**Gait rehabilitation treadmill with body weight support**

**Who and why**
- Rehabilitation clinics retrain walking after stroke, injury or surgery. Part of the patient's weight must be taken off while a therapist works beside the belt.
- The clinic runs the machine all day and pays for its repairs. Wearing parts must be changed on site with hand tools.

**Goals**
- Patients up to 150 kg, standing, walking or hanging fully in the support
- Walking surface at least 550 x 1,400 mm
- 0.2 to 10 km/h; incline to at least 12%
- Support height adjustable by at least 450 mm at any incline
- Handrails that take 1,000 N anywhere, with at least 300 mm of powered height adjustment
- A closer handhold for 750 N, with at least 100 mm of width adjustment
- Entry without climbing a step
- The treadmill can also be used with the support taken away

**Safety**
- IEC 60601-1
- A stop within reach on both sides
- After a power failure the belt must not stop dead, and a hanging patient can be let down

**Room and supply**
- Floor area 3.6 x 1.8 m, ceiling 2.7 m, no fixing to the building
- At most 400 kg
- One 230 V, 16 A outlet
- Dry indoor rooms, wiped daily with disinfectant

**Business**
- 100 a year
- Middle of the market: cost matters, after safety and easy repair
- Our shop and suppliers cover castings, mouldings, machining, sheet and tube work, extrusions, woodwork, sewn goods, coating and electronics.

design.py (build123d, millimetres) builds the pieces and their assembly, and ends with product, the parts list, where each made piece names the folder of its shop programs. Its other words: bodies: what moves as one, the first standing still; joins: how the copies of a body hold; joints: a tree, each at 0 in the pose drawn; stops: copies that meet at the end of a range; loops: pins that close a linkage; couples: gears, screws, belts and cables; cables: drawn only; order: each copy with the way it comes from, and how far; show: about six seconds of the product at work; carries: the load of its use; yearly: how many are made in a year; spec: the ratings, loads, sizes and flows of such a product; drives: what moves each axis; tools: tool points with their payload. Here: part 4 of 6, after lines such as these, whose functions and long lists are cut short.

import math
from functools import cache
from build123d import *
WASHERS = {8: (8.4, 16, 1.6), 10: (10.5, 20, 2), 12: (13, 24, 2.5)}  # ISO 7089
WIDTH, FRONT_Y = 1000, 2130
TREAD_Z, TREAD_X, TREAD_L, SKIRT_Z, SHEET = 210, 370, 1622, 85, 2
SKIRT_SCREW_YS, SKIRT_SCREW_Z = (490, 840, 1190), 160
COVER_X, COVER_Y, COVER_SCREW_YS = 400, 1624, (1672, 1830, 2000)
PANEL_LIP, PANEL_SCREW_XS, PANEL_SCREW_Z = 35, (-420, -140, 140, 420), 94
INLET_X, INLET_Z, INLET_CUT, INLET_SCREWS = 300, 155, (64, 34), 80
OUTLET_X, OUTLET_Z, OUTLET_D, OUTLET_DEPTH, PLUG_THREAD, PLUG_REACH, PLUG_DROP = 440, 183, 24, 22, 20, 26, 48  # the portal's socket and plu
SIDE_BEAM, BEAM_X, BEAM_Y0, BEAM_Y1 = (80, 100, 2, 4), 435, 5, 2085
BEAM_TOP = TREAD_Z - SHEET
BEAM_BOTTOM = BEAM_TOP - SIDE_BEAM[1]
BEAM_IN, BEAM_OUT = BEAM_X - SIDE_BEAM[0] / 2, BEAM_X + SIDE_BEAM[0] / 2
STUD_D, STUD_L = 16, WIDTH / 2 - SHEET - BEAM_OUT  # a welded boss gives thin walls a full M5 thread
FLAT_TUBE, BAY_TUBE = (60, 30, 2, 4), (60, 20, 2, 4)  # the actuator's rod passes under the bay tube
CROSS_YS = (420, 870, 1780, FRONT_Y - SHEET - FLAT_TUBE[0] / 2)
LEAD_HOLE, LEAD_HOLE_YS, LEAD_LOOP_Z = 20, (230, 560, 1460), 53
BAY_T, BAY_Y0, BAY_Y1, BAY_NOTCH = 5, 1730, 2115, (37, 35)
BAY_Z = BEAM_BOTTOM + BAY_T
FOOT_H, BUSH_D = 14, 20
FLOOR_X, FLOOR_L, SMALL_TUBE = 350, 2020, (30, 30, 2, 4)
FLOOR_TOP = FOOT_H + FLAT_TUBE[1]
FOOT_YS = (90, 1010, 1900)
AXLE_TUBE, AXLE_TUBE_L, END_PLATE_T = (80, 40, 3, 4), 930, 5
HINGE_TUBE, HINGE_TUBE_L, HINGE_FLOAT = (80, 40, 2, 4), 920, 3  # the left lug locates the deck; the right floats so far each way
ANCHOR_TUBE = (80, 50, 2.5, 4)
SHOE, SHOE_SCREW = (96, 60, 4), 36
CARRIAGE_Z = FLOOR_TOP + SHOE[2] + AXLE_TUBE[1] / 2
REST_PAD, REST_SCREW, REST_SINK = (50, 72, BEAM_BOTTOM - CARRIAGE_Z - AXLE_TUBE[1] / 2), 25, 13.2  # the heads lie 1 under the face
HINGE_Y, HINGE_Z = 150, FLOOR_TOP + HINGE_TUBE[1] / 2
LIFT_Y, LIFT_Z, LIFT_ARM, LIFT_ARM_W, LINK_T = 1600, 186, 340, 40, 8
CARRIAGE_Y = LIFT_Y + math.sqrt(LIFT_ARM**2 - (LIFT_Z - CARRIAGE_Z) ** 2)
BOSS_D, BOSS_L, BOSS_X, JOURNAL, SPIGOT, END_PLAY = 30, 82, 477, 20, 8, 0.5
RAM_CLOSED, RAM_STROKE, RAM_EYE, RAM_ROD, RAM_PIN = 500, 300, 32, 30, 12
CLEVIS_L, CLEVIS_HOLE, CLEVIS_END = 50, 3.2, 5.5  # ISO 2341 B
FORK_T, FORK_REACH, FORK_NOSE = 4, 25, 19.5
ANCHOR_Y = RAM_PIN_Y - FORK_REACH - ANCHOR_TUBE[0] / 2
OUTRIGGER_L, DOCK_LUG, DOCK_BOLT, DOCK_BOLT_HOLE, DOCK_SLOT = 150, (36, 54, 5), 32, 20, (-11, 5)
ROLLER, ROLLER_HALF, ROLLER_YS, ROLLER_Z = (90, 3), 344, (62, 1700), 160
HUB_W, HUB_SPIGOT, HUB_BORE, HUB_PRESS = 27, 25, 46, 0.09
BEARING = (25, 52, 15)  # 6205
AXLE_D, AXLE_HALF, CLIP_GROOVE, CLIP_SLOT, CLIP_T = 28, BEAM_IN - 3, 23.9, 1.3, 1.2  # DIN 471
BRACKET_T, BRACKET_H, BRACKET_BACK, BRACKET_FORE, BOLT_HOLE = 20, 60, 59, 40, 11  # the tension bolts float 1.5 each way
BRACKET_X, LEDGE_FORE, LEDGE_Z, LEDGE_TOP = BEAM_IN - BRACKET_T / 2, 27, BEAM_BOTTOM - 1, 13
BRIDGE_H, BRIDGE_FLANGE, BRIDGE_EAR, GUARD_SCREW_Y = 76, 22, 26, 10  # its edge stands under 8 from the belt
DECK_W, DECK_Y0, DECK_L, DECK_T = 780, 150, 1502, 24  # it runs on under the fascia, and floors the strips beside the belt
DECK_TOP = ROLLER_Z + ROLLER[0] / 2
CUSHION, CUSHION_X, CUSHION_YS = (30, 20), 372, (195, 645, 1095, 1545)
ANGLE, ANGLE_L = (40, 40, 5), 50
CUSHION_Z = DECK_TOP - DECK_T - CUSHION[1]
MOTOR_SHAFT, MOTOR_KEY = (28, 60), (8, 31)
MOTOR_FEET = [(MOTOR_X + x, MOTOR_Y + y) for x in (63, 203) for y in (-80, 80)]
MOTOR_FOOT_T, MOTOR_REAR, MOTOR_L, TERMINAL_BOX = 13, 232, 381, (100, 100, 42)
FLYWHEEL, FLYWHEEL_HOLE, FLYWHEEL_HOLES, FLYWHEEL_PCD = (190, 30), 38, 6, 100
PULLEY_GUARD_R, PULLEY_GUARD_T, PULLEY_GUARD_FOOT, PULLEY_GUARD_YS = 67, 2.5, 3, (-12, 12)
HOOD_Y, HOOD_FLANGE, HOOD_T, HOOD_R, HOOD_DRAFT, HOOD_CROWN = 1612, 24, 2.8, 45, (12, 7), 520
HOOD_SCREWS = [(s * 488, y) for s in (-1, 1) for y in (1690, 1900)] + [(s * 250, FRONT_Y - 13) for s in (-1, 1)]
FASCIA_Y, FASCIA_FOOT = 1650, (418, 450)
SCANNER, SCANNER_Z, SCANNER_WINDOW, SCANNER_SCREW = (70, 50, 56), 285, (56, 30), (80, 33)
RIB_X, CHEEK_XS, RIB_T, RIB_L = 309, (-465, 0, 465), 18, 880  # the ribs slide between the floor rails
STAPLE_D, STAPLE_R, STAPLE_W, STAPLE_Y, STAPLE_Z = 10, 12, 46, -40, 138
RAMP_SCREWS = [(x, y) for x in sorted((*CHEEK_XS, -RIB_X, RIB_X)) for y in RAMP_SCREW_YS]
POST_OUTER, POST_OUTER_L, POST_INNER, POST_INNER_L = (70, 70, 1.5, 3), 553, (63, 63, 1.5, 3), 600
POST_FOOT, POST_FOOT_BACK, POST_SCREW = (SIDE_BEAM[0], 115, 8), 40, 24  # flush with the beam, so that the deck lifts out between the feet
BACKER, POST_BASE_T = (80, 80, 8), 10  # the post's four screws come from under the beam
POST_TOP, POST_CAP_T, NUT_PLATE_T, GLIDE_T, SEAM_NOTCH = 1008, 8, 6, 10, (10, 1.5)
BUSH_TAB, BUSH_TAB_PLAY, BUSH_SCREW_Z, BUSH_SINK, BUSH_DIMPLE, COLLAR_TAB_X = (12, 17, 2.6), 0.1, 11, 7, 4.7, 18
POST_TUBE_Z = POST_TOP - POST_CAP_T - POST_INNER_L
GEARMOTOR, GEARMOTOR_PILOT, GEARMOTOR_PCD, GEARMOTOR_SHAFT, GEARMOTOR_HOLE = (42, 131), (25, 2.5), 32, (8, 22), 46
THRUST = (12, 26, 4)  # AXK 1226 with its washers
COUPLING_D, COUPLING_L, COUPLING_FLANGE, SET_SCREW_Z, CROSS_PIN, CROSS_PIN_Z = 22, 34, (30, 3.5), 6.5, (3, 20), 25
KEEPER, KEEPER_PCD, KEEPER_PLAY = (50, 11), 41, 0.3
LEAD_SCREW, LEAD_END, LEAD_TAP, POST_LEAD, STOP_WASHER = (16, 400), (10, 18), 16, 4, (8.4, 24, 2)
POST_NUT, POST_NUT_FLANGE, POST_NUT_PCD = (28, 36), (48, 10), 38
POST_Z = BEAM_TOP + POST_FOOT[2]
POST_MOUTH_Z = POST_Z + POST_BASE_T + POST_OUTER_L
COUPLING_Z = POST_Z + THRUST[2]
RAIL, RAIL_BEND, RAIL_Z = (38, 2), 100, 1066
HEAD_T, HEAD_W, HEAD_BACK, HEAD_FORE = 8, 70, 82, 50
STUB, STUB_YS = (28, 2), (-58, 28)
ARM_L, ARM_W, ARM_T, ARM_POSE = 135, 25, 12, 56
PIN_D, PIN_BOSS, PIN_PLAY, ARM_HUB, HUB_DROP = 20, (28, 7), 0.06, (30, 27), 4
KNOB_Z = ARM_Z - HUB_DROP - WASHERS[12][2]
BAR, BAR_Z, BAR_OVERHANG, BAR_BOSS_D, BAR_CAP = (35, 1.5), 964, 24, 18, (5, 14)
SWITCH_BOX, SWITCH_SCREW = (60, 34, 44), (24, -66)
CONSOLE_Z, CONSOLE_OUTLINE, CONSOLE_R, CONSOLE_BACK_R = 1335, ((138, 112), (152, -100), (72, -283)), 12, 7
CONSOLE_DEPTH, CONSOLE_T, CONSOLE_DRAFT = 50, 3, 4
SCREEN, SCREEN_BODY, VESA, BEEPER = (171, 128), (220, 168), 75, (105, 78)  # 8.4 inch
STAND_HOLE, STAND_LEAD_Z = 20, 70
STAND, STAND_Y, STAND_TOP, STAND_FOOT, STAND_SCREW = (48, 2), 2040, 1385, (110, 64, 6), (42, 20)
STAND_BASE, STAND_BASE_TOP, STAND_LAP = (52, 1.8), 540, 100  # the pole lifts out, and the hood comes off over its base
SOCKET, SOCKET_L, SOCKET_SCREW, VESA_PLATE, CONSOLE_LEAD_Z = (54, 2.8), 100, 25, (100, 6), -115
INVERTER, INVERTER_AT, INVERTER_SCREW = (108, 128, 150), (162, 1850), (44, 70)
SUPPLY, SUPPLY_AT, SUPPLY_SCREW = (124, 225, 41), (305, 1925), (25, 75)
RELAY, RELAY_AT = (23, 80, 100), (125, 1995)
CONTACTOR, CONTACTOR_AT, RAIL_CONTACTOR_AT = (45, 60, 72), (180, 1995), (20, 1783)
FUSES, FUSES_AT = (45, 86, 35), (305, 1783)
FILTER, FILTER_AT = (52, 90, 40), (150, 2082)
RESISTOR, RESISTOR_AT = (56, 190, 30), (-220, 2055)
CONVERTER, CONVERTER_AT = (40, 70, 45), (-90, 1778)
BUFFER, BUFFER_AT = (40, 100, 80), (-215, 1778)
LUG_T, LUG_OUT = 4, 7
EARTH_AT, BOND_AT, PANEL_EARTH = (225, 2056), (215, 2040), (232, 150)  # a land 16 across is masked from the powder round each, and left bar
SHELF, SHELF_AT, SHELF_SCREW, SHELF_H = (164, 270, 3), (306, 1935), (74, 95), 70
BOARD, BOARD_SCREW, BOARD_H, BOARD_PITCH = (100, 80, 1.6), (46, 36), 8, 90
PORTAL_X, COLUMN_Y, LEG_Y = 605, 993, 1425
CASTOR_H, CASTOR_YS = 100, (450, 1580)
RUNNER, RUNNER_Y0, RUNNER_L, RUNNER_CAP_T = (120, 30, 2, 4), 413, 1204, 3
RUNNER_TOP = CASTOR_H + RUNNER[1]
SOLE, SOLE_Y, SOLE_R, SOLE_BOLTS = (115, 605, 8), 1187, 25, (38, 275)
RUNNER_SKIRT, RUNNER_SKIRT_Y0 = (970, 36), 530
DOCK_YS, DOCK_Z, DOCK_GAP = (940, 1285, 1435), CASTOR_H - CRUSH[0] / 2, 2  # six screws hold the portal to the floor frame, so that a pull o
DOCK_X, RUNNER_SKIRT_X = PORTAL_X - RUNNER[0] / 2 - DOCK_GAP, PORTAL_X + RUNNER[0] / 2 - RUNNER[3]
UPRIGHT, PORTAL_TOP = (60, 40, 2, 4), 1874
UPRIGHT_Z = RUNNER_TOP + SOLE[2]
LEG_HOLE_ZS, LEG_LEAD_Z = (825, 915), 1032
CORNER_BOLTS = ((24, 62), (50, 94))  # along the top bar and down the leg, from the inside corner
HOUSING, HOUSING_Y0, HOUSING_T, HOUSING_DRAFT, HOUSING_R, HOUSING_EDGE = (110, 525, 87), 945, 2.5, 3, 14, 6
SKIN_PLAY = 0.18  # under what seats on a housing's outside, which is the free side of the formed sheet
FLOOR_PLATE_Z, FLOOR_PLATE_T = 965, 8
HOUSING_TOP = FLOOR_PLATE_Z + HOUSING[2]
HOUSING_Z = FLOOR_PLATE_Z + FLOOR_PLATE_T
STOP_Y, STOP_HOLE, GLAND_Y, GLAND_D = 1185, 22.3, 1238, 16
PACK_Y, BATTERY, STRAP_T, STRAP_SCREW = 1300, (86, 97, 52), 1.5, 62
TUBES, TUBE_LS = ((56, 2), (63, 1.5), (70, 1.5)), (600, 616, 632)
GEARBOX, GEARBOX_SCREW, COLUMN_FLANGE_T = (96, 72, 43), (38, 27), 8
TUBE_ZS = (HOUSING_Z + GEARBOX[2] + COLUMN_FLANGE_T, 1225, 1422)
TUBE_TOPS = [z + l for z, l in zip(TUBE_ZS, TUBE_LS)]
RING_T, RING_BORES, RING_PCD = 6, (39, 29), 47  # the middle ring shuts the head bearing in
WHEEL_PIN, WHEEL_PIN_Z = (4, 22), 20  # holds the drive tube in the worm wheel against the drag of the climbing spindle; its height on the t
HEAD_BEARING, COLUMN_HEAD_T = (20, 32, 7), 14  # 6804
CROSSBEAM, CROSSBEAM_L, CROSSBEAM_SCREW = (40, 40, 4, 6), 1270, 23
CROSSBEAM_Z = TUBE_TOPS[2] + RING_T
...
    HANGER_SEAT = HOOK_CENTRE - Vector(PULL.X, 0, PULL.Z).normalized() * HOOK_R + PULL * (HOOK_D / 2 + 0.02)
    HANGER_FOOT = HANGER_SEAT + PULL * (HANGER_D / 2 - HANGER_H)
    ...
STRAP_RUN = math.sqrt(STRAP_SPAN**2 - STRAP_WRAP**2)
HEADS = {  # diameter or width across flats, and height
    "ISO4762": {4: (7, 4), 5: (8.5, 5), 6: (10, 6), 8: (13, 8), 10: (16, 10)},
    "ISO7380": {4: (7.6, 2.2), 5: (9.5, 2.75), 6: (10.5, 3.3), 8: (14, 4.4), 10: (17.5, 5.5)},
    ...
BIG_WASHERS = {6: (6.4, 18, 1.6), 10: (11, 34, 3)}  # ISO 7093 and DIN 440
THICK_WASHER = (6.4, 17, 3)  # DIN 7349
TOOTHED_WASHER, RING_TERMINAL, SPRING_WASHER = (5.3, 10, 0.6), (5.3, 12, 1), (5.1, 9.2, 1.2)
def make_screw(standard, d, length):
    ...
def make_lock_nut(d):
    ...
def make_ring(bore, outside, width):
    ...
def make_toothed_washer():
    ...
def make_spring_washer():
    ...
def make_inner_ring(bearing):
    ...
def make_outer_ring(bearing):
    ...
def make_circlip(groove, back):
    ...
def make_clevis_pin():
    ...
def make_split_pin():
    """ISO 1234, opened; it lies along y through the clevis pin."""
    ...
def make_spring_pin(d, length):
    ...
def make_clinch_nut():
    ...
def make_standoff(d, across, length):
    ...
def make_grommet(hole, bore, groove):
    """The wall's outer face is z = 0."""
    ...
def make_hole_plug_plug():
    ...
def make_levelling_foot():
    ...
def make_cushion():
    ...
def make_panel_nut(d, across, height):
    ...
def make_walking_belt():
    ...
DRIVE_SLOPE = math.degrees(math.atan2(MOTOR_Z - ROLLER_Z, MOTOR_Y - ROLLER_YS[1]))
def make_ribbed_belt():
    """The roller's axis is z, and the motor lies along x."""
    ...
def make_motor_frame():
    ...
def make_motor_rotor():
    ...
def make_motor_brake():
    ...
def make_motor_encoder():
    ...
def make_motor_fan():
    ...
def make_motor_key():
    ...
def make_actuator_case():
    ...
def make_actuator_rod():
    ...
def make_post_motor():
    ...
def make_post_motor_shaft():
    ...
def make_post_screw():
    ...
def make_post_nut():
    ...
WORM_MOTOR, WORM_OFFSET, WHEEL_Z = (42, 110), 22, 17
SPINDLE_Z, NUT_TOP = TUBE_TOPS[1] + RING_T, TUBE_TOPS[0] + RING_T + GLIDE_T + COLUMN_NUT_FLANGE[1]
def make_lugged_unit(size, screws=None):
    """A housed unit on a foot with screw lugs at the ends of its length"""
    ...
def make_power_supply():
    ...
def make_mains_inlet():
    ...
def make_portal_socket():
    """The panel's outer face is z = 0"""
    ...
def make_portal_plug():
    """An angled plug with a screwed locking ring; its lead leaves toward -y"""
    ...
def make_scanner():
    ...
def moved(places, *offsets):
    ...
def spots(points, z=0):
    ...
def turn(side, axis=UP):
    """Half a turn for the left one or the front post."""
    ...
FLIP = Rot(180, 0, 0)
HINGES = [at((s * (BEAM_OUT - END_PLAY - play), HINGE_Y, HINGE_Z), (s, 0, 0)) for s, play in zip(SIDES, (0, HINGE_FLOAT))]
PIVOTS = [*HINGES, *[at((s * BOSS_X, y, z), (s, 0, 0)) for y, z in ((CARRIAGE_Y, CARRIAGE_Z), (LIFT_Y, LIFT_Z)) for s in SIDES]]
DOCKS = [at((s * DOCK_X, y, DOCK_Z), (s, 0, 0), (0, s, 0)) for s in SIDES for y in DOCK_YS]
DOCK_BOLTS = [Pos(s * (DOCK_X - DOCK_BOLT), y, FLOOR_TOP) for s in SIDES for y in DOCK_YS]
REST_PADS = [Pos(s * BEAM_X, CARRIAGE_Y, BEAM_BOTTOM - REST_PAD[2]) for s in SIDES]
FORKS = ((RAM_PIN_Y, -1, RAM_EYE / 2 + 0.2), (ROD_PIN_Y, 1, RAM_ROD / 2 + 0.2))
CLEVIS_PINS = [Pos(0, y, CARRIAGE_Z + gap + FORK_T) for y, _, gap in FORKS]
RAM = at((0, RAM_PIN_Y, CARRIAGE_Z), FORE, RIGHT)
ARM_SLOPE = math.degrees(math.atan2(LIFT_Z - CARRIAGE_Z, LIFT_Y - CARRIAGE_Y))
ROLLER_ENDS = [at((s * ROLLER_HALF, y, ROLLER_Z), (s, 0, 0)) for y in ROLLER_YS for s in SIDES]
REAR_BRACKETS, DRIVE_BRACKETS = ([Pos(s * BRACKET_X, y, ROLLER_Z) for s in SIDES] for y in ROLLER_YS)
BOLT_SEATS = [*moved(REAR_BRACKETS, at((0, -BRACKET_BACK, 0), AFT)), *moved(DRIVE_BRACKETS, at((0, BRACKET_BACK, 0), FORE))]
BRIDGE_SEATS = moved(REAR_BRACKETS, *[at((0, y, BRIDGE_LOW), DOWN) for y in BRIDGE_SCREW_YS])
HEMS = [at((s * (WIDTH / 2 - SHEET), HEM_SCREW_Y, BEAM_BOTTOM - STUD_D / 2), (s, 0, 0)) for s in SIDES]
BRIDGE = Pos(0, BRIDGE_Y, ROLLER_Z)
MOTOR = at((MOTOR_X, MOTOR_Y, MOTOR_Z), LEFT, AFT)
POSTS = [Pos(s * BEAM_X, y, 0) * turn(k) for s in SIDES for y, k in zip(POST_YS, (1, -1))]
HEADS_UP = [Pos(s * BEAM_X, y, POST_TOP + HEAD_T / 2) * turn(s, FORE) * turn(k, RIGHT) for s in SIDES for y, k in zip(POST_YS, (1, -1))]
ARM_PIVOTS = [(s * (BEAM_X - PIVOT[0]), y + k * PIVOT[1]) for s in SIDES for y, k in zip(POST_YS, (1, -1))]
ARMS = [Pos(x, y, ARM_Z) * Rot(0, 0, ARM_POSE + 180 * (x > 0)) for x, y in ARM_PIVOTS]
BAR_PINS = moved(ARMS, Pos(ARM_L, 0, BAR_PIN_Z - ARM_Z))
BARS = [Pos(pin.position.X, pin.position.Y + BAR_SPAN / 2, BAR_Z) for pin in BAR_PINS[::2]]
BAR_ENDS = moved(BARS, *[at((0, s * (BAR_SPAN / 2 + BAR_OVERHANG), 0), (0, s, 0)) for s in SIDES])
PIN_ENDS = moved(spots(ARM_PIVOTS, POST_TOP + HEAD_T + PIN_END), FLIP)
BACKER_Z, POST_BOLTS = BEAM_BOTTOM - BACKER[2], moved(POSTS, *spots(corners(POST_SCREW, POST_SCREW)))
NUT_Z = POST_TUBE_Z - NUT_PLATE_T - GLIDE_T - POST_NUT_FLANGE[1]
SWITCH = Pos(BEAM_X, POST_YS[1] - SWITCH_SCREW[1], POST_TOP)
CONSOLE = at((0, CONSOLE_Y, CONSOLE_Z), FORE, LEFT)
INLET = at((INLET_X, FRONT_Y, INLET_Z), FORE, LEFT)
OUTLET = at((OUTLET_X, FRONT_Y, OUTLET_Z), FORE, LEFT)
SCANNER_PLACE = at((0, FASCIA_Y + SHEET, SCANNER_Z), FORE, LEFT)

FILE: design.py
BOSSES = {  # the screw bosses, by the copy that they are welded to; in thin walls the seam is fused flat, and ground flush
    **{f"Side beam-{k + 1}": [*[at((s * BEAM_OUT, y, SKIRT_SCREW_Z), (s, 0, 0)) for y in SKIRT_SCREW_YS], *[Pos(s * BEAM_X, y, BEAM_TOP - STUD_L) for y in COVER_SCREW_YS],
                              *[at((s * BEAM_X, ROLLER_YS[1] + y, BEAM_BOTTOM + STUD_L), DOWN) for y in PULLEY_GUARD_YS if s < 0]] for k, s in enumerate(SIDES)},
    "Front tube-1": [at((x, FRONT_Y - SHEET - STUD_L, PANEL_SCREW_Z), FORE) for x in PANEL_SCREW_XS],
    "Front panel-1": [at((PANEL_EARTH[0], FRONT_Y - SHEET, PANEL_EARTH[1]), AFT)],
    "Console stand-1": [at((0, STAND_Y + STAND[0] / 2 - 1.3 - STUD_L, z), FORE) for z in SOCKET_SCREW_ZS + BASE_SCREW_ZS],
    "Carriage tube-1": [at((x, CARRIAGE_Y, FLOOR_TOP + SHOE[2] + STUD_L), DOWN) for x in SHOE_SCREW_XS],
}

EARTHS = [*spots([EARTH_AT, BOND_AT], BAY_Z), *moved(BOSSES["Front panel-1"], Pos(0, 0, STUD_L))]
SHELF_PLACE = Pos(*SHELF_AT, BAY_Z + SHELF_H)
COLUMNS = [Pos(s * PORTAL_X, COLUMN_Y, 0) for s in SIDES]
BOARD_SEATS = [*moved([SHELF_PLACE], *spots(SHELF_BOARDS, SHELF[2])), COLUMNS[1] * Pos(*PACK, HOUSING_Z) * Rot(0, 0, 90)]
SOLE_SPOTS = moved([Pos(s * PORTAL_X, SOLE_Y, 0) for s in SIDES], *spots(SOLE_HOLES))
CORNER_SPOTS = [*[at((s * (PORTAL_X + UPRIGHT[0] / 2), LEG_Y, CORNER_Z - z), (s, 0, 0)) for s in SIDES for z in CORNER_BOLTS[1]],
                *[Pos(s * (CORNER_X - x), LEG_Y, PORTAL_TOP) for s in SIDES for x in CORNER_BOLTS[0]]]
WALL_SEATS = moved(COLUMNS, *[Pos(0, 0, FLOOR_PLATE_Z) * seat.location for seat in HOUSING_SCREWS])
LOWERING = COLUMNS[1] * Pos(0, 0, FLOOR_PLATE_Z) * LOWERING_SEAT.location
CASTORS = [Pos(s * PORTAL_X, y, CASTOR_H) * Rot(0, 0, 90 * k) for s in SIDES for y, k in zip(CASTOR_YS, (1, -1))]
STOPS = moved(COLUMNS, Pos(0, STOP_Y - COLUMN_Y, HOUSING_TOP + SKIN_PLAY))
GLAND = Pos(PORTAL_X, GLAND_Y, HOUSING_TOP + SKIN_PLAY)
PADS = [Pos(0, PELVIS_Y, PAD_Z + PAD_H / 2) * turn(s, FORE) for s in SIDES]
BANDS = [Pos(0, PELVIS_Y, z) for z in BAND_ZS]
CUFFS = [Pos(s * (PELVIS[0] - WEB_T - THIGH[0]), THIGH_Y, STAY_TO.Z) for s in SIDES]
STAYS = [Pos(s * PELVIS[0], 0, 0) * at(STAY_FROM, STAY_WAY.cross(Vector(s, 0, 0)), STAY_WAY) for s in SIDES]
STRAPS = [at((s * STRAP_X, STRAP_Y, STRAP_Z), STRAP_WAY.cross(Vector(s, 0, 0)), STRAP_WAY) for s in SIDES]
STRAP_RUNS = moved(STRAPS, Rot(0, 0, STRAP_LEAN) * Pos(STRAP_RUN, 0, 0))  # x along the strap, towards the hook; y outward
SPARE_LOOPS = [run * Pos(-40, -WEB_T / 2, 0) * Rot(0, s * swing, 0) * Rot(0, 0, 180) for run, s, swing in zip(STRAP_RUNS, SIDES, LOOP_SWINGS)]


def bush_screws(tubes, width, z, across=0):
    return moved(tubes, *[seat.offset((HEADS["ISO10642"][3][0] - BUSH_SINK) / 2).location for seat in tab_seats(width, z, across)])


PLACES = {
    "Floor rail": [Pos(s * FLOOR_X, 0, FOOT_H + FLAT_TUBE[1] / 2) for s in SIDES],
    "Floor tie": [Pos(0, y, FOOT_H + SMALL_TUBE[1] / 2) for y in (SMALL_TUBE[0] / 2, FLOOR_L - SMALL_TUBE[0] / 2)],
    "Outrigger": [at((s * (FLOOR_X + FLAT_TUBE[0] / 2), y, FOOT_H + SMALL_TUBE[1] / 2), (s, 0, 0), (0, s, 0)) for s in SIDES for y in DOCK_YS],
    "Dock lug": DOCKS,
    "Lug washer": moved(DOCK_BOLTS, Pos(0, 0, DOCK_LUG[2])),
    "Lug screw": moved(DOCK_BOLTS, Pos(0, 0, DOCK_LUG[2] + BIG_WASHERS[10][2])),
    "Foot bush": [*[Pos(s * FLOOR_X, y, FOOT_H) for s in SIDES for y in FOOT_YS], *CASTORS, *moved(DOCK_BOLTS, FLIP)],
    "Levelling foot": [Pos(s * FLOOR_X, y, FOOT_H) for s in SIDES for y in FOOT_YS],
    "Anchor tube": [Pos(0, ANCHOR_Y, FLOOR_TOP + ANCHOR_TUBE[1] / 2)],
    "Hinge tube": [Pos(0, HINGE_Y, HINGE_Z)],
    "Carriage tube": [Pos(0, CARRIAGE_Y, CARRIAGE_Z)],
    "End plate": [at((s * length / 2, y, z), (s, 0, 0), FORE) for length, y, z in ((HINGE_TUBE_L, HINGE_Y, HINGE_Z), (AXLE_TUBE_L, CARRIAGE_Y, CARRIAGE_Z)) for s in SIDES],
    "Pivot boss": PIVOTS,
    "Pivot sleeve": [HINGES[0], *PIVOTS[2:]],
    "Floating sleeve": [HINGES[1]],
    "Pivot screw": [pivot * Pos(0, 0, FLOATING_TOP if pivot is HINGES[1] else SLEEVE_TOP) for pivot in PIVOTS],
    "Fork plate": [Pos(0, y, CARRIAGE_Z + z) * turn(k) for y, k, gap in FORKS for z in (-gap - FORK_T, gap)],
    "Actuator pin": CLEVIS_PINS,
    "Pin washer": moved(CLEVIS_PINS, Pos(0, 0, CLEVIS_END + CLEVIS_HOLE / 2 - CLEVIS_L)),
    "Split pin": moved(CLEVIS_PINS, Pos(0, 0, CLEVIS_END - CLEVIS_L)),
    "Incline actuator": [RAM],
    "Actuator rod": [RAM * Pos(0, 0, RAM_STROKE)],
    "Shoe": [Pos(s * FLOOR_X, CARRIAGE_Y, FLOOR_TOP) for s in SIDES],
    "Shoe screw": [Pos(x, CARRIAGE_Y, FLOOR_TOP) * FLIP for x in SHOE_SCREW_XS],
    "Rest pad": REST_PADS,
    "Rest screw": moved(REST_PADS, *spots(REST_SCREWS, REST_PAD[2] - 1)),
    "Lift arm": [Pos(s * (BOSS_X + END_PLAY + LINK_T / 2), (CARRIAGE_Y + LIFT_Y) / 2, (CARRIAGE_Z + LIFT_Z) / 2) * Rot(ARM_SLOPE, 0, 0) * at((0, 0, 0), RIGHT, FORE) for s in SIDES],
    "Side beam": [Pos(s * BEAM_X, 0, BEAM_BOTTOM + SIDE_BEAM[1] / 2) for s in SIDES],
    "Lead grommet": [*[at((s * BEAM_X, y, BEAM_BOTTOM), DOWN) for s in SIDES for y in LEAD_HOLE_YS[::2]], *[at((s * PORTAL_X, LEG_Y - UPRIGHT[1] / 2, LEG_LEAD_Z), AFT) for s in SIDES]],
    "Lead grip": [at((-BEAM_X, LEAD_HOLE_YS[1], BEAM_BOTTOM), DOWN)],
    "Post backer": moved(POSTS, Pos(0, 0, BACKER_Z)),
    "Post sleeve": moved(POST_BOLTS, Pos(0, 0, BEAM_BOTTOM)),
    "Cross tube": [Pos(0, y, BEAM_BOTTOM - FLAT_TUBE[1] / 2) for y in CROSS_YS[:2]],
    "Bay tube": [Pos(0, CROSS_YS[2], BEAM_BOTTOM - BAY_TUBE[1] / 2)],
    "Front tube": [Pos(0, CROSS_YS[-1], BEAM_BOTTOM - FLAT_TUBE[1] / 2)],
    "Hinge lug": [at((s * (BEAM_OUT + LINK_T / 2), HINGE_Y, HINGE_Z), RIGHT, FORE) for s in SIDES],
    "Bay floor": [Pos(0, BAY_Y0, BEAM_BOTTOM)],
    "Rear bracket": REAR_BRACKETS,
    "Drive bracket": DRIVE_BRACKETS,
    "Cushion angle": [Pos(s * BEAM_IN, y, CUSHION_Z) * turn(-s) * FLIP for s in SIDES for y in CUSHION_YS],
    "Screw boss": [place for places in BOSSES.values() for place in places],
    "Hem boss": HEMS,
    "Deck cushion": spots(CUSHIONS, CUSHION_Z),
    "Cushion nut": moved(spots(CUSHIONS, CUSHION_Z - ANGLE[2]), FLIP),
    "Deck": [Pos(0, DECK_Y0, DECK_TOP)],
    "Deck screw": spots(CUSHIONS, DECK_TOP - 0.24),
    "Roller tube": [at((0, y, ROLLER_Z), RIGHT) for y in ROLLER_YS],
    "Roller hub": [*ROLLER_ENDS[:2], ROLLER_ENDS[3]],
    "Drive hub": [ROLLER_ENDS[2]],
    "Roller axle": [at((0, y, ROLLER_Z), RIGHT, DOWN) for y in ROLLER_YS],
    "Roller bearing inner": moved(ROLLER_ENDS, Pos(0, 0, HUB_W - BEARING[2])),
    "Roller bearing outer": moved(ROLLER_ENDS, Pos(0, 0, HUB_W - BEARING[2])),
    "Roller circlip": moved(ROLLER_ENDS, Pos(0, 0, HUB_W)),
    "Tension washer": BOLT_SEATS,
    "Tension bolt": moved(BOLT_SEATS, Pos(0, 0, WASHERS[8][2])),
    "Bridge": [BRIDGE],
    "Bridge arm": moved(REAR_BRACKETS, Pos(0, -BRACKET_BACK, LEDGE_Z - ROLLER_Z)),
    "Bridge washer": BRIDGE_SEATS,
    "Bridge screw": moved(BRIDGE_SEATS, Pos(0, 0, THICK_WASHER[2])),
    "Ramp staple": [Pos(s * RIB_X, STAPLE_Y, STAPLE_Z) for s in SIDES],
    "Finger guard": [Pos(s * GUARD_MID, ROLLER_YS[0], ROLLER_Z) for s in SIDES],
    "Guard screw": moved([BRIDGE], *[at((x, GUARD_SCREW_Y, z), (0, 0, z)) for x, z in corners(GUARD_MID, BRIDGE_H / 2)]),
    "Pulley guard": [Pos(0, ROLLER_YS[1], ROLLER_Z)],
    "Pulley guard screw": [at((-BEAM_X, ROLLER_YS[1] + y, BEAM_BOTTOM - PULLEY_GUARD_FOOT), DOWN) for y in PULLEY_GUARD_YS],
    "Walking belt": [Pos(0, sum(ROLLER_YS) / 2, ROLLER_Z)],
    "Ribbed belt": [at((-ROLLER_HALF - HUB_W / 2, ROLLER_YS[1], ROLLER_Z), LEFT, (0, *polar(1, DRIVE_SLOPE)))],
    "Belt motor": [MOTOR],
    "Motor rotor": [MOTOR],
    "Motor brake": [MOTOR],
    "Motor encoder": [MOTOR],
    "Motor fan": [MOTOR],
    "Motor key": [MOTOR * Pos(MOTOR_SHAFT[0] / 2 - 4, 0, MOTOR_SHAFT[1] / 2)],
    "Flywheel": [MOTOR],
    "Motor pulley": [MOTOR * Pos(0, 0, FLYWHEEL[1])],
    "Pulley washer": [MOTOR * Pos(0, 0, MOTOR_SHAFT[1])],
    "Pulley screw": [MOTOR * Pos(0, 0, MOTOR_SHAFT[1] + BIG_WASHERS[10][2])],
    "M10 washer": [*spots(MOTOR_FEET, BAY_Z + MOTOR_FOOT_T), *spots(MOTOR_FEET, BEAM_BOTTOM - WASHERS[10][2])],
    "Motor bolt": moved(spots(MOTOR_FEET, BEAM_BOTTOM - WASHERS[10][2]), FLIP),
    "Motor nut": spots(MOTOR_FEET, BAY_Z + MOTOR_FOOT_T + WASHERS[10][2]),
    "Inverter": spots([INVERTER_AT], BAY_Z),
    "Safety relay": spots([RELAY_AT], BAY_Z),
    "Contactor": [Pos(*CONTACTOR_AT, BAY_Z), Pos(*RAIL_CONTACTOR_AT, BAY_Z) * Rot(0, 0, 90)],
    "Fuse block": [Pos(*FUSES_AT, BAY_Z) * Rot(0, 0, 90)],
    "Mains filter": [Pos(*FILTER_AT, BAY_Z) * Rot(0, 0, 90)],
    "Brake resistor": [Pos(*RESISTOR_AT, BAY_Z) * Rot(0, 0, 90)],
    "Converter": [Pos(*CONVERTER_AT, BAY_Z) * Rot(0, 0, 90)],
    "Brake buffer": [Pos(*BUFFER_AT, BAY_Z) * Rot(0, 0, 90)],
    "Unit screw": spots(UNIT_SCREWS, BAY_Z + LUG_T),
    "Power supply": spots([SUPPLY_AT], BAY_Z),
    "Supply screw": moved(spots(corners(*SUPPLY_SCREW, SUPPLY_AT), BEAM_BOTTOM), FLIP),
    "Toothed washer": EARTHS,
    "Earth terminal": moved(EARTHS, Pos(0, 0, TOOTHED_WASHER[2])),
    "Spring washer": moved(EARTHS, Pos(0, 0, TOOTHED_WASHER[2] + RING_TERMINAL[2])),
    "Earth screw": moved(EARTHS, Pos(0, 0, TOOTHED_WASHER[2] + RING_TERMINAL[2] + SPRING_WASHER[2])),
    "Shelf standoff": spots(corners(*SHELF_SCREW, SHELF_AT), BAY_Z),
    "Board shelf": [SHELF_PLACE],
    "Shelf screw": moved([SHELF_PLACE], *spots(corners(*SHELF_SCREW), SHELF[2])),
    "Board standoff": moved(BOARD_SEATS, *spots(corners(*BOARD_SCREW))),
    "Drive board": moved(BOARD_SEATS, Pos(0, 0, BOARD_H)),
    "Board screw": moved(BOARD_SEATS, *spots(corners(*BOARD_SCREW), BOARD_H + BOARD[2])),
    "Left tread": [Pos(-BEAM_X, 0, TREAD_Z)],
    "Right tread": [Pos(BEAM_X, 0, TREAD_Z)],
    "Skirt screw": [at((s * WIDTH / 2, y, SKIRT_SCREW_Z), (s, 0, 0)) for s in SIDES for y in SKIRT_SCREW_YS],
    "Left side cover": [Pos(-BEAM_X, COVER_Y, TREAD_Z)],
    "Right side cover": [Pos(BEAM_X, COVER_Y, TREAD_Z)],
    "Cover screw": [Pos(s * BEAM_X, y, TREAD_Z + SHEET * (y == COVER_SCREW_YS[0])) for y in COVER_SCREW_YS for s in SIDES],
    "Hem screw": moved(HEMS, Pos(0, 0, SHEET)),
    "Front panel": [Pos(0, FRONT_Y, TREAD_Z)],
    "Panel screw": [at((x, FRONT_Y, PANEL_SCREW_Z), FORE) for x in PANEL_SCREW_XS],
    "Mains inlet": [INLET],
    "Inlet screw": moved([INLET], *[Pos(s * INLET_SCREWS / 2, 0, LUG_T) for s in SIDES]),
    "Portal socket": [OUTLET],
    "Socket nut": [OUTLET * Pos(0, 0, -SHEET) * FLIP],
    "Portal plug": [OUTLET],
    "Clinch nut": moved([*spots(HOOD_SCREWS, BEAM_TOP), *[INLET * Pos(s * INLET_SCREWS / 2, 0, -SHEET) for s in SIDES]], FLIP),
    "Fascia": [Pos(0, FASCIA_Y, TREAD_Z)],
    "Laser scanner": [SCANNER_PLACE],
    "Scanner screw": moved([SCANNER_PLACE], *[Pos(s * SCANNER_SCREW[0], SCANNER_SCREW[1], -SHEET) * FLIP for s in SIDES]),
    "Hood": [Pos(HOOD_ORIGIN)],
    "Brow trim": [Pos(HOOD_ORIGIN)],
    "Hood screw": spots(HOOD_SCREWS, TREAD_Z + HOOD_T),
    "Hood plug": [Pos(HOOD_ORIGIN) * hood_plug_seat().location],
    "Ramp board": [RAMP_PLACE],
    "Ramp rib": [Pos(s * RIB_X, 0, 0) for s in SIDES],
    "Ramp cheek": [Pos(x, 0, 0) for x in CHEEK_XS],
    "Ramp screw": moved([RAMP_PLACE], *spots(RAMP_SCREWS, -0.2)),
    "Post foot": moved(POSTS, Pos(0, 0, BEAM_TOP)),
    "Post base": moved(POSTS, Pos(0, 0, POST_Z)),
    "Post outer tube": moved(POSTS, Pos(0, 0, POST_Z + POST_BASE_T)),
    "Post collar": moved(POSTS, Pos(0, 0, POST_MOUTH_Z)),
    "Collar screw": bush_screws(POSTS, POST_OUTER[1], POST_MOUTH_Z - BUSH_SCREW_Z, COLLAR_TAB_X),
    "Post foot screw": moved(POST_BOLTS, Pos(0, 0, BACKER_Z) * FLIP),
    "Post motor": moved(POSTS, Pos(0, 0, BEAM_TOP)),
    "Post motor shaft": moved(POSTS, Pos(0, 0, BEAM_TOP)),
    "Post motor screw": moved(POSTS, *spots(GEARMOTOR_SCREWS, POST_Z - 0.22)),
    "Thrust bearing": moved(POSTS, Pos(0, 0, POST_Z)),
    "Thrust washer": moved(POSTS, Pos(0, 0, COUPLING_Z - 1)),
    "Coupling": moved(POSTS, Pos(0, 0, COUPLING_Z)),
    "Set screw": moved(POSTS, at((0, GEARMOTOR_SHAFT[0] / 2 + 7, COUPLING_Z + SET_SCREW_Z), FORE)),
    "Cross pin": moved(POSTS, at((0, 0, COUPLING_Z + CROSS_PIN_Z), FORE, RIGHT)),
    "Coupling keeper": moved(POSTS, Pos(0, 0, POST_Z)),
    "Keeper screw": moved(POSTS, *spots(KEEPER_SCREWS, POST_Z + KEEPER[1])),
    "Post screw": moved(POSTS, Pos(0, 0, COUPLING_Z + COUPLING_L)),
    "Stop washer": moved(POSTS, Pos(0, 0, COUPLING_Z + COUPLING_L + LEAD_SCREW[1])),
    "Stop screw": moved(POSTS, Pos(0, 0, COUPLING_Z + COUPLING_L + LEAD_SCREW[1] + STOP_WASHER[2])),
    "Post nut": moved(POSTS, Pos(0, 0, NUT_Z)),
    "Post nut screw": moved(POSTS, *moved(spots(bolt_circle(POST_NUT_PCD, 4, 45), NUT_Z), FLIP)),
    "Post glide": moved(POSTS, Pos(0, 0, NUT_Z + POST_NUT_FLANGE[1])),
    "Nut plate": moved(POSTS, Pos(0, 0, POST_TUBE_Z - NUT_PLATE_T)),
    "Post inner tube": moved(POSTS, Pos(0, 0, POST_TUBE_Z)),
    "Post cap": moved(POSTS, Pos(0, 0, POST_TOP - POST_CAP_T)),
    "Head plate": HEADS_UP,
    "Head screw": moved(POSTS, *spots(corners(POST_SCREW, POST_SCREW), POST_TOP + HEAD_T)),
    "Rail stub": moved(POSTS, *[Pos(0, y, POST_TOP + HEAD_T) for y in STUB_YS]),
    "Left rail": [Pos(-BEAM_X, 0, RAIL_Z)],
    "Right rail": [Pos(BEAM_X, 0, RAIL_Z)],
    "Rail plug": [Pos(s * BEAM_X, 0, RAIL_Z) * at(rail_points(s)[k], way) for s in SIDES for k, way in ((0, DOWN), (-1, (-s, 0, 0)))],
    "Rail switch": [SWITCH],
    "Switch screw": moved([SWITCH], *[Pos(s * SWITCH_SCREW[0], 0, HEAD_T) for s in SIDES]),
    "Arm pin": spots(ARM_PIVOTS, POST_TOP + HEAD_T),
    "Locking plate": [*moved(spots(ARM_PIVOTS, POST_TOP), FLIP), *moved(ARMS, Pos(0, 0, ARM_T))],
    "Swing arm": ARMS,
    "Arm hub": moved(ARMS, Pos(0, 0, -HUB_DROP)),
    "Arm bush": moved(ARMS, Pos(ARM_L, 0, ARM_T)),
    "Knob washer": spots(ARM_PIVOTS, KNOB_Z),
    "Star knob": moved(spots(ARM_PIVOTS, KNOB_Z), FLIP),
    "Keeper washer": PIN_ENDS,
    "Knob screw": moved(PIN_ENDS, Pos(0, 0, BIG_WASHERS[6][2])),
    "Inner bar": BARS,
    "Bar boss": [Pos(pin.position) for pin in BAR_PINS],
    "Bar screw": BAR_PINS,
    "Bar cap": BAR_ENDS,
    "Cap screw": moved(BAR_ENDS, Pos(0, 0, BAR_CAP[0])),
    "Stand foot": [Pos(0, STAND_Y, BAY_Z)],
    "Stand screw": spots(corners(*STAND_SCREW, (0, STAND_Y)), STAND_Z),
    "Stand base": [Pos(0, STAND_Y, STAND_Z)],
    "Console stand": [Pos(0, STAND_Y, POLE_Z)],
    "Stand grommet": [at((STAND_BASE[0] / 2, STAND_Y, STAND_Z + STAND_LEAD_Z), RIGHT), at((0, STAND_Y - STAND[0] / 2, CONSOLE_Z + CONSOLE_LEAD_Z), AFT)],
    "Stand plug": [Pos(0, STAND_Y, STAND_TOP)],
    "Console socket": [Pos(0, STAND_Y, CONSOLE_Z)],
    "Socket screw": [at((0, STAND_Y + tube[0] / 2, z), FORE) for tube, zs in ((SOCKET, SOCKET_SCREW_ZS), (STAND_BASE, BASE_SCREW_ZS)) for z in zs],
    "Console plate": [CONSOLE * Pos(0, 0, CONSOLE_DEPTH)],
    "Console shell": [CONSOLE],
    "Console face": [CONSOLE],
    "Touch panel": [CONSOLE],
    "Console screw": moved([CONSOLE], *spots(corners(VESA / 2, VESA / 2), CONSOLE_DEPTH + VESA_PLATE[1])),
    "Runner": [Pos(s * PORTAL_X, RUNNER_Y0, CASTOR_H + RUNNER[1] / 2) for s in SIDES],
    "Runner cap": [at((s * PORTAL_X, y, CASTOR_H + RUNNER[1] / 2), way, RIGHT) for s in SIDES for y, way in ((RUNNER_Y0, AFT), (RUNNER_Y0 + RUNNER_L, FORE))],
    "Runner sleeve": moved(SOLE_SPOTS, Pos(0, 0, CASTOR_H)),
    "Runner skirt": [Pos(s * (RUNNER_SKIRT_X - SHEET / 2), RUNNER_SKIRT_Y0, CASTOR_H) for s in SIDES],
    "Dock sleeve": DOCKS,
    "Dock screw": moved(DOCKS, Pos(0, 0, RUNNER_SKIRT_X - DOCK_X)),
    "Dock washer": moved(DOCKS, Pos(0, 0, -DOCK_LUG[2]) * FLIP),
    "Dock nut": moved(DOCKS, Pos(0, 0, -DOCK_LUG[2] - WASHERS[8][2]) * FLIP),
    "Castor fork": CASTORS,
    "Castor wheel": CASTORS,
    "Sole plate": [Pos(s * PORTAL_X, SOLE_Y, RUNNER_TOP) for s in SIDES],
    "Sole washer": moved(SOLE_SPOTS, Pos(0, 0, UPRIGHT_Z)),
    "Sole bolt": moved(SOLE_SPOTS, Pos(0, 0, UPRIGHT_Z + WASHERS[8][2])),
    "Sole nut": moved(SOLE_SPOTS, Pos(0, 0, CASTOR_H) * FLIP),
    "Short upright": moved(COLUMNS, Pos(0, 0, UPRIGHT_Z)),
    "Left leg": [Pos(-PORTAL_X, LEG_Y, UPRIGHT_Z)],
    "Right leg": [Pos(PORTAL_X, LEG_Y, UPRIGHT_Z)],
    "Top bar": [Pos(0, LEG_Y, PORTAL_TOP - UPRIGHT[0] / 2)],
    "Corner sleeve": moved(CORNER_SPOTS, FLIP),
    "Corner screw": CORNER_SPOTS,
    "Corner bracket": [at((s * CORNER_X, LEG_Y, CORNER_Z), (0, -s, 0), (-s, 0, 0)) for s in SIDES],
    "Housing floor": moved(COLUMNS, Pos(0, 0, FLOOR_PLATE_Z)),
    "Cover tab": moved(WALL_SEATS, Pos(0, 0, -HOUSING_T)),
    "Housing screw": moved(WALL_SEATS, Pos(0, 0, SKIN_PLAY)),

    "Left housing": [COLUMNS[0] * Pos(0, 0, FLOOR_PLATE_Z)],
    "Right housing": [COLUMNS[1] * Pos(0, 0, FLOOR_PLATE_Z)],
    "Stop button": STOPS,
    "Stop head": STOPS,
    "Stop nut": moved(STOPS, Pos(0, 0, -HOUSING_T - SKIN_PLAY) * FLIP),
    "Cable gland": [GLAND],
    "Gland nut": [GLAND * Pos(0, 0, -HOUSING_T - SKIN_PLAY) * FLIP],
    "Lowering switch": [LOWERING * Pos(0, 0, -HOUSING_T)],
    "Lowering nut": [LOWERING * Pos(0, 0, SKIN_PLAY)],
    "Battery": [COLUMNS[0] * Pos(*PACK, HOUSING_Z)],
    "Battery strap": [COLUMNS[0] * Pos(*PACK, HOUSING_Z)],
    "Strap screw": moved(COLUMNS[:1], *spots(STRAP_SCREWS, HOUSING_Z + STRAP_T)),
    "Column motor": moved(COLUMNS, Pos(0, 0, HOUSING_Z)),
    "Worm wheel": moved(COLUMNS, Pos(0, 0, HOUSING_Z)),
    "Drive tube": moved(COLUMNS, Pos(0, 0, HOUSING_Z + WHEEL_Z)),
    "Wheel pin": moved(COLUMNS, at((0, 0, HOUSING_Z + WHEEL_Z + WHEEL_PIN_Z), FORE, RIGHT)),
    "Column flange": moved(COLUMNS, Pos(0, 0, HOUSING_Z + GEARBOX[2])),
    "Column screw": moved(COLUMNS, *spots(corners(*GEARBOX_SCREW), TUBE_ZS[0])),
    "Lower tube": moved(COLUMNS, Pos(0, 0, TUBE_ZS[0])),
    "Lower ring": moved(COLUMNS, Pos(0, 0, TUBE_TOPS[0])),
    "Column collar": moved(COLUMNS, Pos(0, 0, TUBE_ZS[0])),
    "Column glide": moved(COLUMNS, Pos(0, 0, TUBE_TOPS[0] + RING_T)),
    "Column nut": moved(COLUMNS, Pos(0, 0, NUT_TOP) * FLIP),
    "Column nut screw": moved(COLUMNS, *spots(bolt_circle(RING_PCD, 3), NUT_TOP)),
    "Middle tube": moved(COLUMNS, Pos(0, 0, TUBE_ZS[1])),
    "Middle bush": moved(COLUMNS, Pos(0, 0, TUBE_ZS[1])),
    "Middle ring": moved(COLUMNS, Pos(0, 0, TUBE_TOPS[1])),
    "Column head": moved(COLUMNS, Pos(0, 0, SPINDLE_Z)),
    "Column head screw": moved(COLUMNS, *spots(bolt_circle(RING_PCD, 3), SPINDLE_Z + COLUMN_HEAD_T)),
    "Head bearing inner": moved(COLUMNS, Pos(0, 0, SPINDLE_Z)),
    "Head bearing outer": moved(COLUMNS, Pos(0, 0, SPINDLE_Z)),
    "Spindle circlip": moved(COLUMNS, Pos(0, 0, SPINDLE_Z + HEAD_BEARING[2])),
    "Hollow spindle": moved(COLUMNS, Pos(0, 0, SPINDLE_Z)),
    "Inner spindle": moved(COLUMNS, Pos(0, 0, TUBE_TOPS[2])),
    "Top tube": moved(COLUMNS, Pos(0, 0, TUBE_ZS[2])),
    "Top bush": moved(COLUMNS, Pos(0, 0, TUBE_ZS[2])),
    "Bush screw": [place for stage in (1, 2) for place in bush_screws(COLUMNS, TUBES[stage][0], TUBE_ZS[stage] + BUSH_SCREW_Z)],
    "Column cap": [column * Pos(0, 0, TUBE_TOPS[2]) * turn(-s) for column, s in zip(COLUMNS, SIDES)],
    "Crossbeam": [Pos(0, COLUMN_Y, CROSSBEAM_Z + CROSSBEAM[1] / 2)],
    "Spindle nut": moved(COLUMNS, Pos(0, 0, CROSSBEAM_Z + CROSSBEAM[2])),
    "Beam screw": [Pos(s * (PORTAL_X - CROSSBEAM_SCREW), COLUMN_Y, CROSSBEAM_Z + CROSSBEAM[2]) for s in SIDES],
    "Beam plug": [at((s * CROSSBEAM_L / 2, COLUMN_Y, CROSSBEAM_Z + CROSSBEAM[1] / 2), (s, 0, 0), FORE) for s in SIDES],
    "Eye washer": [Pos(0, COLUMN_Y, CROSSBEAM_Z + CROSSBEAM[1])],
    "Eye nut": [Pos(0, COLUMN_Y, CROSSBEAM_Z + CROSSBEAM[1] + WASHERS[8][2])],
    "Eye screw": [Pos(0, COLUMN_Y, CROSSBEAM_Z)],
    "Snap hook": [Pos(0, COLUMN_Y, BOW_Z)],
    "Snap gate": [Pos(0, COLUMN_Y, BOW_Z)],
    "Spreader": [Pos(0, COLUMN_Y, SPREADER_Z)],
    "Spreader collar": [Pos(0, COLUMN_Y, SPREADER_Z)],
    "Spreader bow": [Pos(0, COLUMN_Y, BOW_Z - BOW_R + BOW_D / 2)],
    "Spreader cap": [spreader_end(s) for s in SIDES],
    "Spreader hook": [spreader_end(s) for s in SIDES],
    "Hanging loop": [at((s * HANGER_SEAT.X, HANGER_SEAT.Y, HANGER_SEAT.Z), (s * PULL.X, PULL.Y, PULL.Z), STRAP_WAY.cross(Vector(RIGHT))) for s in SIDES],
    "Suspension strap": STRAPS,
    "Spare loop": SPARE_LOOPS,
    "Loop rung": moved(SPARE_LOOPS, *[Pos(x, 0, 0) for x in RUNG_XS]),
    "Short loop": [run * Pos(-100, WEB_T / 2, 0) * Rot(0, s * swing + 180, 0) for run, s, swing in zip(STRAP_RUNS, SIDES, OUTER_SWINGS)],
    "Strap tail": [run * Pos(-60, WEB_T / 2, 0) * Rot(0, s * swing + 180, 0) for run, s, swing in zip(STRAP_RUNS, SIDES, TAIL_SWINGS)],
    "Pelvic shell": PADS,
    "Pelvic pad": PADS,
    "Pad binding": PADS,
    "Left band": BANDS,
    "Right band": BANDS,
    "Back stay": [Pos(s * (PELVIS[0] - PELVIS[2]), PELVIS_Y - PELVIS[1] + PELVIS[2], PAD_Z) * Rot(0, 0, s * STAY_ANGLE - 90) for s in SIDES],
    "Side stay": STAYS,
    "Leg strap": STAYS,
    "Thigh shell": CUFFS,
    "Thigh pad": CUFFS,
    "Cuff binding": CUFFS,
    "Thigh band": CUFFS,
    "Buckle": [*moved(BANDS, at((0, PELVIS[1] + WEB_T, 0), FORE, RIGHT)), *moved(STAYS, at((LEG_BUCKLE, 0, 0), FORE, RIGHT)), *moved(CUFFS, at((0, -THIGH[1], 0), AFT, RIGHT))],
    "Adjuster": moved(BANDS, ADJUSTER_SEAT.location),
}

SCREWS = {  # the earth screws have lock washers; the others, unless they have a lock nut or adjust something, go in with medium threadlocker where they enter metal
    "Pivot screw": ("ISO7380", 10, 40),
    "Shoe screw": ("ISO4762", 5, 12),
    "Rest screw": ("ISO10642", 5, 25),
    "Lug screw": ("ISO7380", 10, 25),
    "Deck screw": ("ISO10642", 8, 30),
    "Tension bolt": ("ISO4762", 8, 80),
    "Bridge screw": ("ISO4762", 6, 20),
    "Guard screw": ("TAPPING", 3.5, 9.5),
    "Pulley guard screw": ("ISO7380", 5, 10),
    "Pulley screw": ("ISO7380", 10, 20),
    "Motor bolt": ("ISO4017", 10, 35),
    "Unit screw": ("ISO4762", 4, 8),
    "Supply screw": ("ISO4762", 4, 10),
    "Earth screw": ("ISO4762", 5, 10),
    "Shelf screw": ("ISO4762", 4, 8),
    "Board screw": ("ISO7045", 3, 6),
    "Skirt screw": ("ISO7380", 5, 12),
    "Cover screw": ("ISO7380", 5, 10),
    "Hem screw": ("ISO7380", 5, 12),
    "Panel screw": ("ISO7380", 5, 10),
    "Inlet screw": ("ISO7380", 4, 8),
    "Scanner screw": ("ISO7380", 5, 8),
    "Hood screw": ("ISO7380", 4, 8),
    "Ramp screw": ("WOOD", 4, 40),
    "Post foot screw": ("ISO4762", 8, 130),
    "Collar screw": ("ISO10642", 3, 4),
    "Post motor screw": ("ISO10642", 4, 14),
    "Set screw": ("ISO4026", 5, 8),
    "Keeper screw": ("ISO4762", 4, 16),
    "Stop screw": ("ISO7380", 8, 16),
    "Post nut screw": ("ISO4762", 5, 25),
    "Head screw": ("ISO4762", 6, 16),
    "Switch screw": ("ISO7380", 4, 16),
    "Knob screw": ("ISO7380", 6, 12),
    "Cap screw": ("ISO7380", 6, 35),
    "Stand screw": ("ISO4762", 5, 12),
    "Socket screw": ("ISO7380", 5, 12),
    "Console screw": ("ISO7380", 4, 16),
    "Sole bolt": ("ISO4017", 8, 50),
    "Dock screw": ("ISO4762", 8, 140),
    "Corner screw": ("ISO7380", 8, 70),
    "Housing screw": ("ISO7380", 5, 8),
    "Strap screw": ("ISO4762", 4, 8),
    "Column screw": ("ISO7380", 8, 60),
    "Column nut screw": ("ISO4762", 4, 22),
    "Column head screw": ("ISO4762", 4, 20),
    "Bush screw": ("ISO10642", 3, 4),
    "Beam screw": ("ISO4762", 6, 10),
}


def copies(name, part):
    return [place * part for place in PLACES[name]]


def screws(name):
    return copies(name, make_screw(*SCREWS[name]))


if __name__ == "__main__":
    assembly = Compound(children=[
        *copies("Floor rail", make_floor_rail()),  # Floor rail
        *copies("Floor tie", make_floor_tie()),  # Floor tie
        *copies("Outrigger", make_outrigger()),  # Outrigger
        *copies("Dock lug", make_dock_lug()),  # Dock lug
        *copies("Lug washer", make_ring(*BIG_WASHERS[10])),  # Lug washer
        *screws("Lug screw"),  # Lug screw
        *copies("Foot bush", make_foot_bush()),  # Foot bush
        *copies("Levelling foot", make_levelling_foot()),  # Levelling foot
        *copies("Anchor tube", make_anchor_tube()),  # Anchor tube
        *copies("Hinge tube", make_hinge_tube()),  # Hinge tube
        *copies("Carriage tube", make_carriage_tube()),  # Carriage tube
        *copies("End plate", make_end_plate()),  # End plate
        *copies("Pivot boss", make_pivot_boss()),  # Pivot boss
        *copies("Pivot sleeve", make_pivot_sleeve()),  # Pivot sleeve
        *copies("Floating sleeve", make_floating_sleeve()),  # Floating sleeve
        *screws("Pivot screw"),  # Pivot screw
        *copies("Fork plate", make_fork_plate()),  # Fork plate
        *copies("Actuator pin", make_clevis_pin()),  # Actuator pin
        *copies("Pin washer", make_ring(*WASHERS[12])),  # Pin washer
        *copies("Split pin", make_split_pin()),  # Split pin
        *copies("Incline actuator", make_actuator_case()),  # Incline actuator
        *copies("Actuator rod", make_actuator_rod()),  # Actuator rod
        *copies("Shoe", make_shoe()),  # Shoe
        *screws("Shoe screw"),  # Shoe screw
        *copies("Rest pad", make_rest_pad()),  # Rest pad
        *screws("Rest screw"),  # Rest screw
        *copies("Lift arm", make_lift_arm()),  # Lift arm
        *copies("Side beam", make_side_beam()),  # Side beam
        *copies("Lead grommet", make_grommet(LEAD_HOLE, LEAD_HOLE - 4, SIDE_BEAM[2])),  # Lead grommet
        *copies("Lead grip", make_grommet(LEAD_HOLE, 6, SIDE_BEAM[2])),  # Lead grip
        *copies("Post backer", make_post_backer()),  # Post backer
        *copies("Post sleeve", make_post_sleeve()),  # Post sleeve
        *copies("Cross tube", make_cross_tube()),  # Cross tube
        *copies("Bay tube", make_bay_tube()),  # Bay tube
        *copies("Front tube", make_front_tube()),  # Front tube
        *copies("Hinge lug", make_hinge_lug()),  # Hinge lug
        *copies("Bay floor", make_bay_floor()),  # Bay floor
        *copies("Rear bracket", make_rear_bracket()),  # Rear bracket
        *copies("Drive bracket", make_drive_bracket()),  # Drive bracket
        *copies("Cushion angle", make_cushion_angle()),  # Cushion angle
        *copies("Screw boss", make_screw_boss()),  # Screw boss
        *copies("Hem boss", make_hem_boss()),  # Hem boss
        *copies("Deck cushion", make_cushion()),  # Deck cushion
        *copies("Cushion nut", make_lock_nut(8)),  # Cushion nut
        *copies("Deck", make_deck()),  # Deck
        *screws("Deck screw"),  # Deck screw
        *copies("Roller tube", make_roller_tube()),  # Roller tube
        *copies("Roller hub", make_roller_hub()),  # Roller hub
        *copies("Drive hub", make_drive_hub()),  # Drive hub
        *copies("Roller axle", make_roller_axle()),  # Roller axle
        *copies("Roller bearing inner", make_inner_ring(BEARING)),  # Roller bearing inner
        *copies("Roller bearing outer", make_outer_ring(BEARING)),  # Roller bearing outer
        *copies("Roller circlip", make_circlip(CLIP_GROOVE, 3)),  # Roller circlip
        *copies("Tension washer", make_ring(*WASHERS[8])),  # Tension washer
        *screws("Tension bolt"),  # Tension bolt
        *copies("Bridge", make_bridge()),  # Bridge
        *copies("Bridge arm", make_bridge_arm()),  # Bridge arm
        *copies("Bridge washer", make_ring(*THICK_WASHER)),  # Bridge washer
        *screws("Bridge screw"),  # Bridge screw
        *copies("Ramp staple", make_ramp_staple()),  # Ramp staple
        *copies("Finger guard", make_finger_guard()),  # Finger guard
        *screws("Guard screw"),  # Guard screw
        *copies("Pulley guard", make_pulley_guard()),  # Pulley guard
        *screws("Pulley guard screw"),  # Pulley guard screw
        *copies("Walking belt", make_walking_belt()),  # Walking belt
        *copies("Ribbed belt", make_ribbed_belt()),  # Ribbed belt
        *copies("Belt motor", make_motor_frame()),  # Belt motor
        *copies("Motor rotor", make_motor_rotor()),  # Motor rotor
        *copies("Motor brake", make_motor_brake()),  # Motor brake
        *copies("Motor encoder", make_motor_encoder()),  # Motor encoder
        *copies("Motor fan", make_motor_fan()),  # Motor fan
        *copies("Motor key", make_motor_key()),  # Motor key
        *copies("Flywheel", make_flywheel()),  # Flywheel
        *copies("Motor pulley", make_motor_pulley()),  # Motor pulley
        *copies("Pulley washer", make_ring(*BIG_WASHERS[10])),  # Pulley washer
        *screws("Pulley screw"),  # Pulley screw
        *copies("M10 washer", make_ring(*WASHERS[10])),  # M10 washer
        *screws("Motor bolt"),  # Motor bolt
        *copies("Motor nut", make_lock_nut(10)),  # Motor nut
        *copies("Inverter", make_lugged_unit(INVERTER, corners(*INVERTER_SCREW))),  # Inverter
        *copies("Safety relay", make_lugged_unit(RELAY)),  # Safety relay
        *copies("Contactor", make_lugged_unit(CONTACTOR)),  # Contactor
        *copies("Fuse block", make_lugged_unit(FUSES)),  # Fuse block
        *copies("Mains filter", make_lugged_unit(FILTER)),  # Mains filter
        *copies("Brake resistor", make_lugged_unit(RESISTOR)),  # Brake resistor
        *copies("Converter", make_lugged_unit(CONVERTER)),  # Converter
        *copies("Brake buffer", make_lugged_unit(BUFFER)),  # Brake buffer
        *screws("Unit screw"),  # Unit screw
        *copies("Power supply", make_power_supply()),  # Power supply
        *screws("Supply screw"),  # Supply screw
        *copies("Toothed washer", make_toothed_washer()),  # Toothed washer
        *copies("Earth terminal", make_ring(*RING_TERMINAL)),  # Earth terminal
        *copies("Spring washer", make_spring_washer()),  # Spring washer
        *screws("Earth screw"),  # Earth screw
        *copies("Shelf standoff", make_standoff(4, 7, SHELF_H)),  # Shelf standoff
        *copies("Board shelf", make_board_shelf()),  # Board shelf
        *screws("Shelf screw"),  # Shelf screw
        *copies("Board standoff", make_standoff(3, 5.5, BOARD_H)),  # Board standoff
        *copies("Drive board", make_drive_board()),  # Drive board
        *screws("Board screw"),  # Board screw
        *copies("Left tread", make_left_tread()),  # Left tread
        *copies("Right tread", make_right_tread()),  # Right tread
        *screws("Skirt screw"),  # Skirt screw
        *copies("Left side cover", make_left_side_cover()),  # Left side cover
        *copies("Right side cover", make_right_side_cover()),  # Right side cover
        *screws("Cover screw"),  # Cover screw
        *screws("Hem screw"),  # Hem screw
        *copies("Front panel", make_front_panel()),  # Front panel
        *screws("Panel screw"),  # Panel screw
        *copies("Mains inlet", make_mains_inlet()),  # Mains inlet
        *screws("Inlet screw"),  # Inlet screw
        *copies("Portal socket", make_portal_socket()),  # Portal socket
        *copies("Socket nut", make_panel_nut(OUTLET_D, 28, 5)),  # Socket nut
        *copies("Portal plug", make_portal_plug()),  # Portal plug
        *copies("Clinch nut", make_clinch_nut()),  # Clinch nut
        *copies("Fascia", make_fascia()),  # Fascia
        *copies("Laser scanner", make_scanner()),  # Laser scanner
        *screws("Scanner screw"),  # Scanner screw
        *copies("Hood", make_hood()),  # Hood
        *copies("Brow trim", make_brow_trim()),  # Brow trim
        *screws("Hood screw"),  # Hood screw
        *copies("Hood plug", make_hole_plug_plug()),  # Hood plug
        *copies("Ramp board", make_ramp_board()),  # Ramp board
        *copies("Ramp rib", make_ramp_rib()),  # Ramp rib
        *copies("Ramp cheek", make_ramp_cheek()),  # Ramp cheek
        *screws("Ramp screw"),  # Ramp screw
        *copies("Post foot", make_post_foot()),  # Post foot
        *copies("Post base", make_post_base()),  # Post base
        *copies("Post outer tube", make_post_outer_tube()),  # Post outer tube
        *copies("Post collar", make_post_collar()),  # Post collar
        *screws("Collar screw"),  # Collar screw
        *screws("Post foot screw"),  # Post foot screw
        *copies("Post motor", make_post_motor()),  # Post motor
        *copies("Post motor shaft", make_post_motor_shaft()),  # Post motor shaft
        *screws("Post motor screw"),  # Post motor screw
        *copies("Thrust bearing", make_ring(*THRUST[:2], THRUST[2] - 1)),  # Thrust bearing
        *copies("Thrust washer", make_ring(*THRUST[:2], 1)),  # Thrust washer
        *copies("Coupling", make_coupling()),  # Coupling
        *screws("Set screw"),  # Set screw
        *copies("Cross pin", make_spring_pin(*CROSS_PIN)),  # Cross pin
        *copies("Coupling keeper", make_coupling_keeper()),  # Coupling keeper
        *screws("Keeper screw"),  # Keeper screw
        *copies("Post screw", make_post_screw()),  # Post screw
        *copies("Stop washer", make_ring(*STOP_WASHER)),  # Stop washer
        *screws("Stop screw"),  # Stop screw
        *copies("Post nut", make_post_nut()),  # Post nut
        *screws("Post nut screw"),  # Post nut screw
        *copies("Post glide", make_post_glide()),  # Post glide
        *copies("Nut plate", make_nut_plate()),  # Nut plate
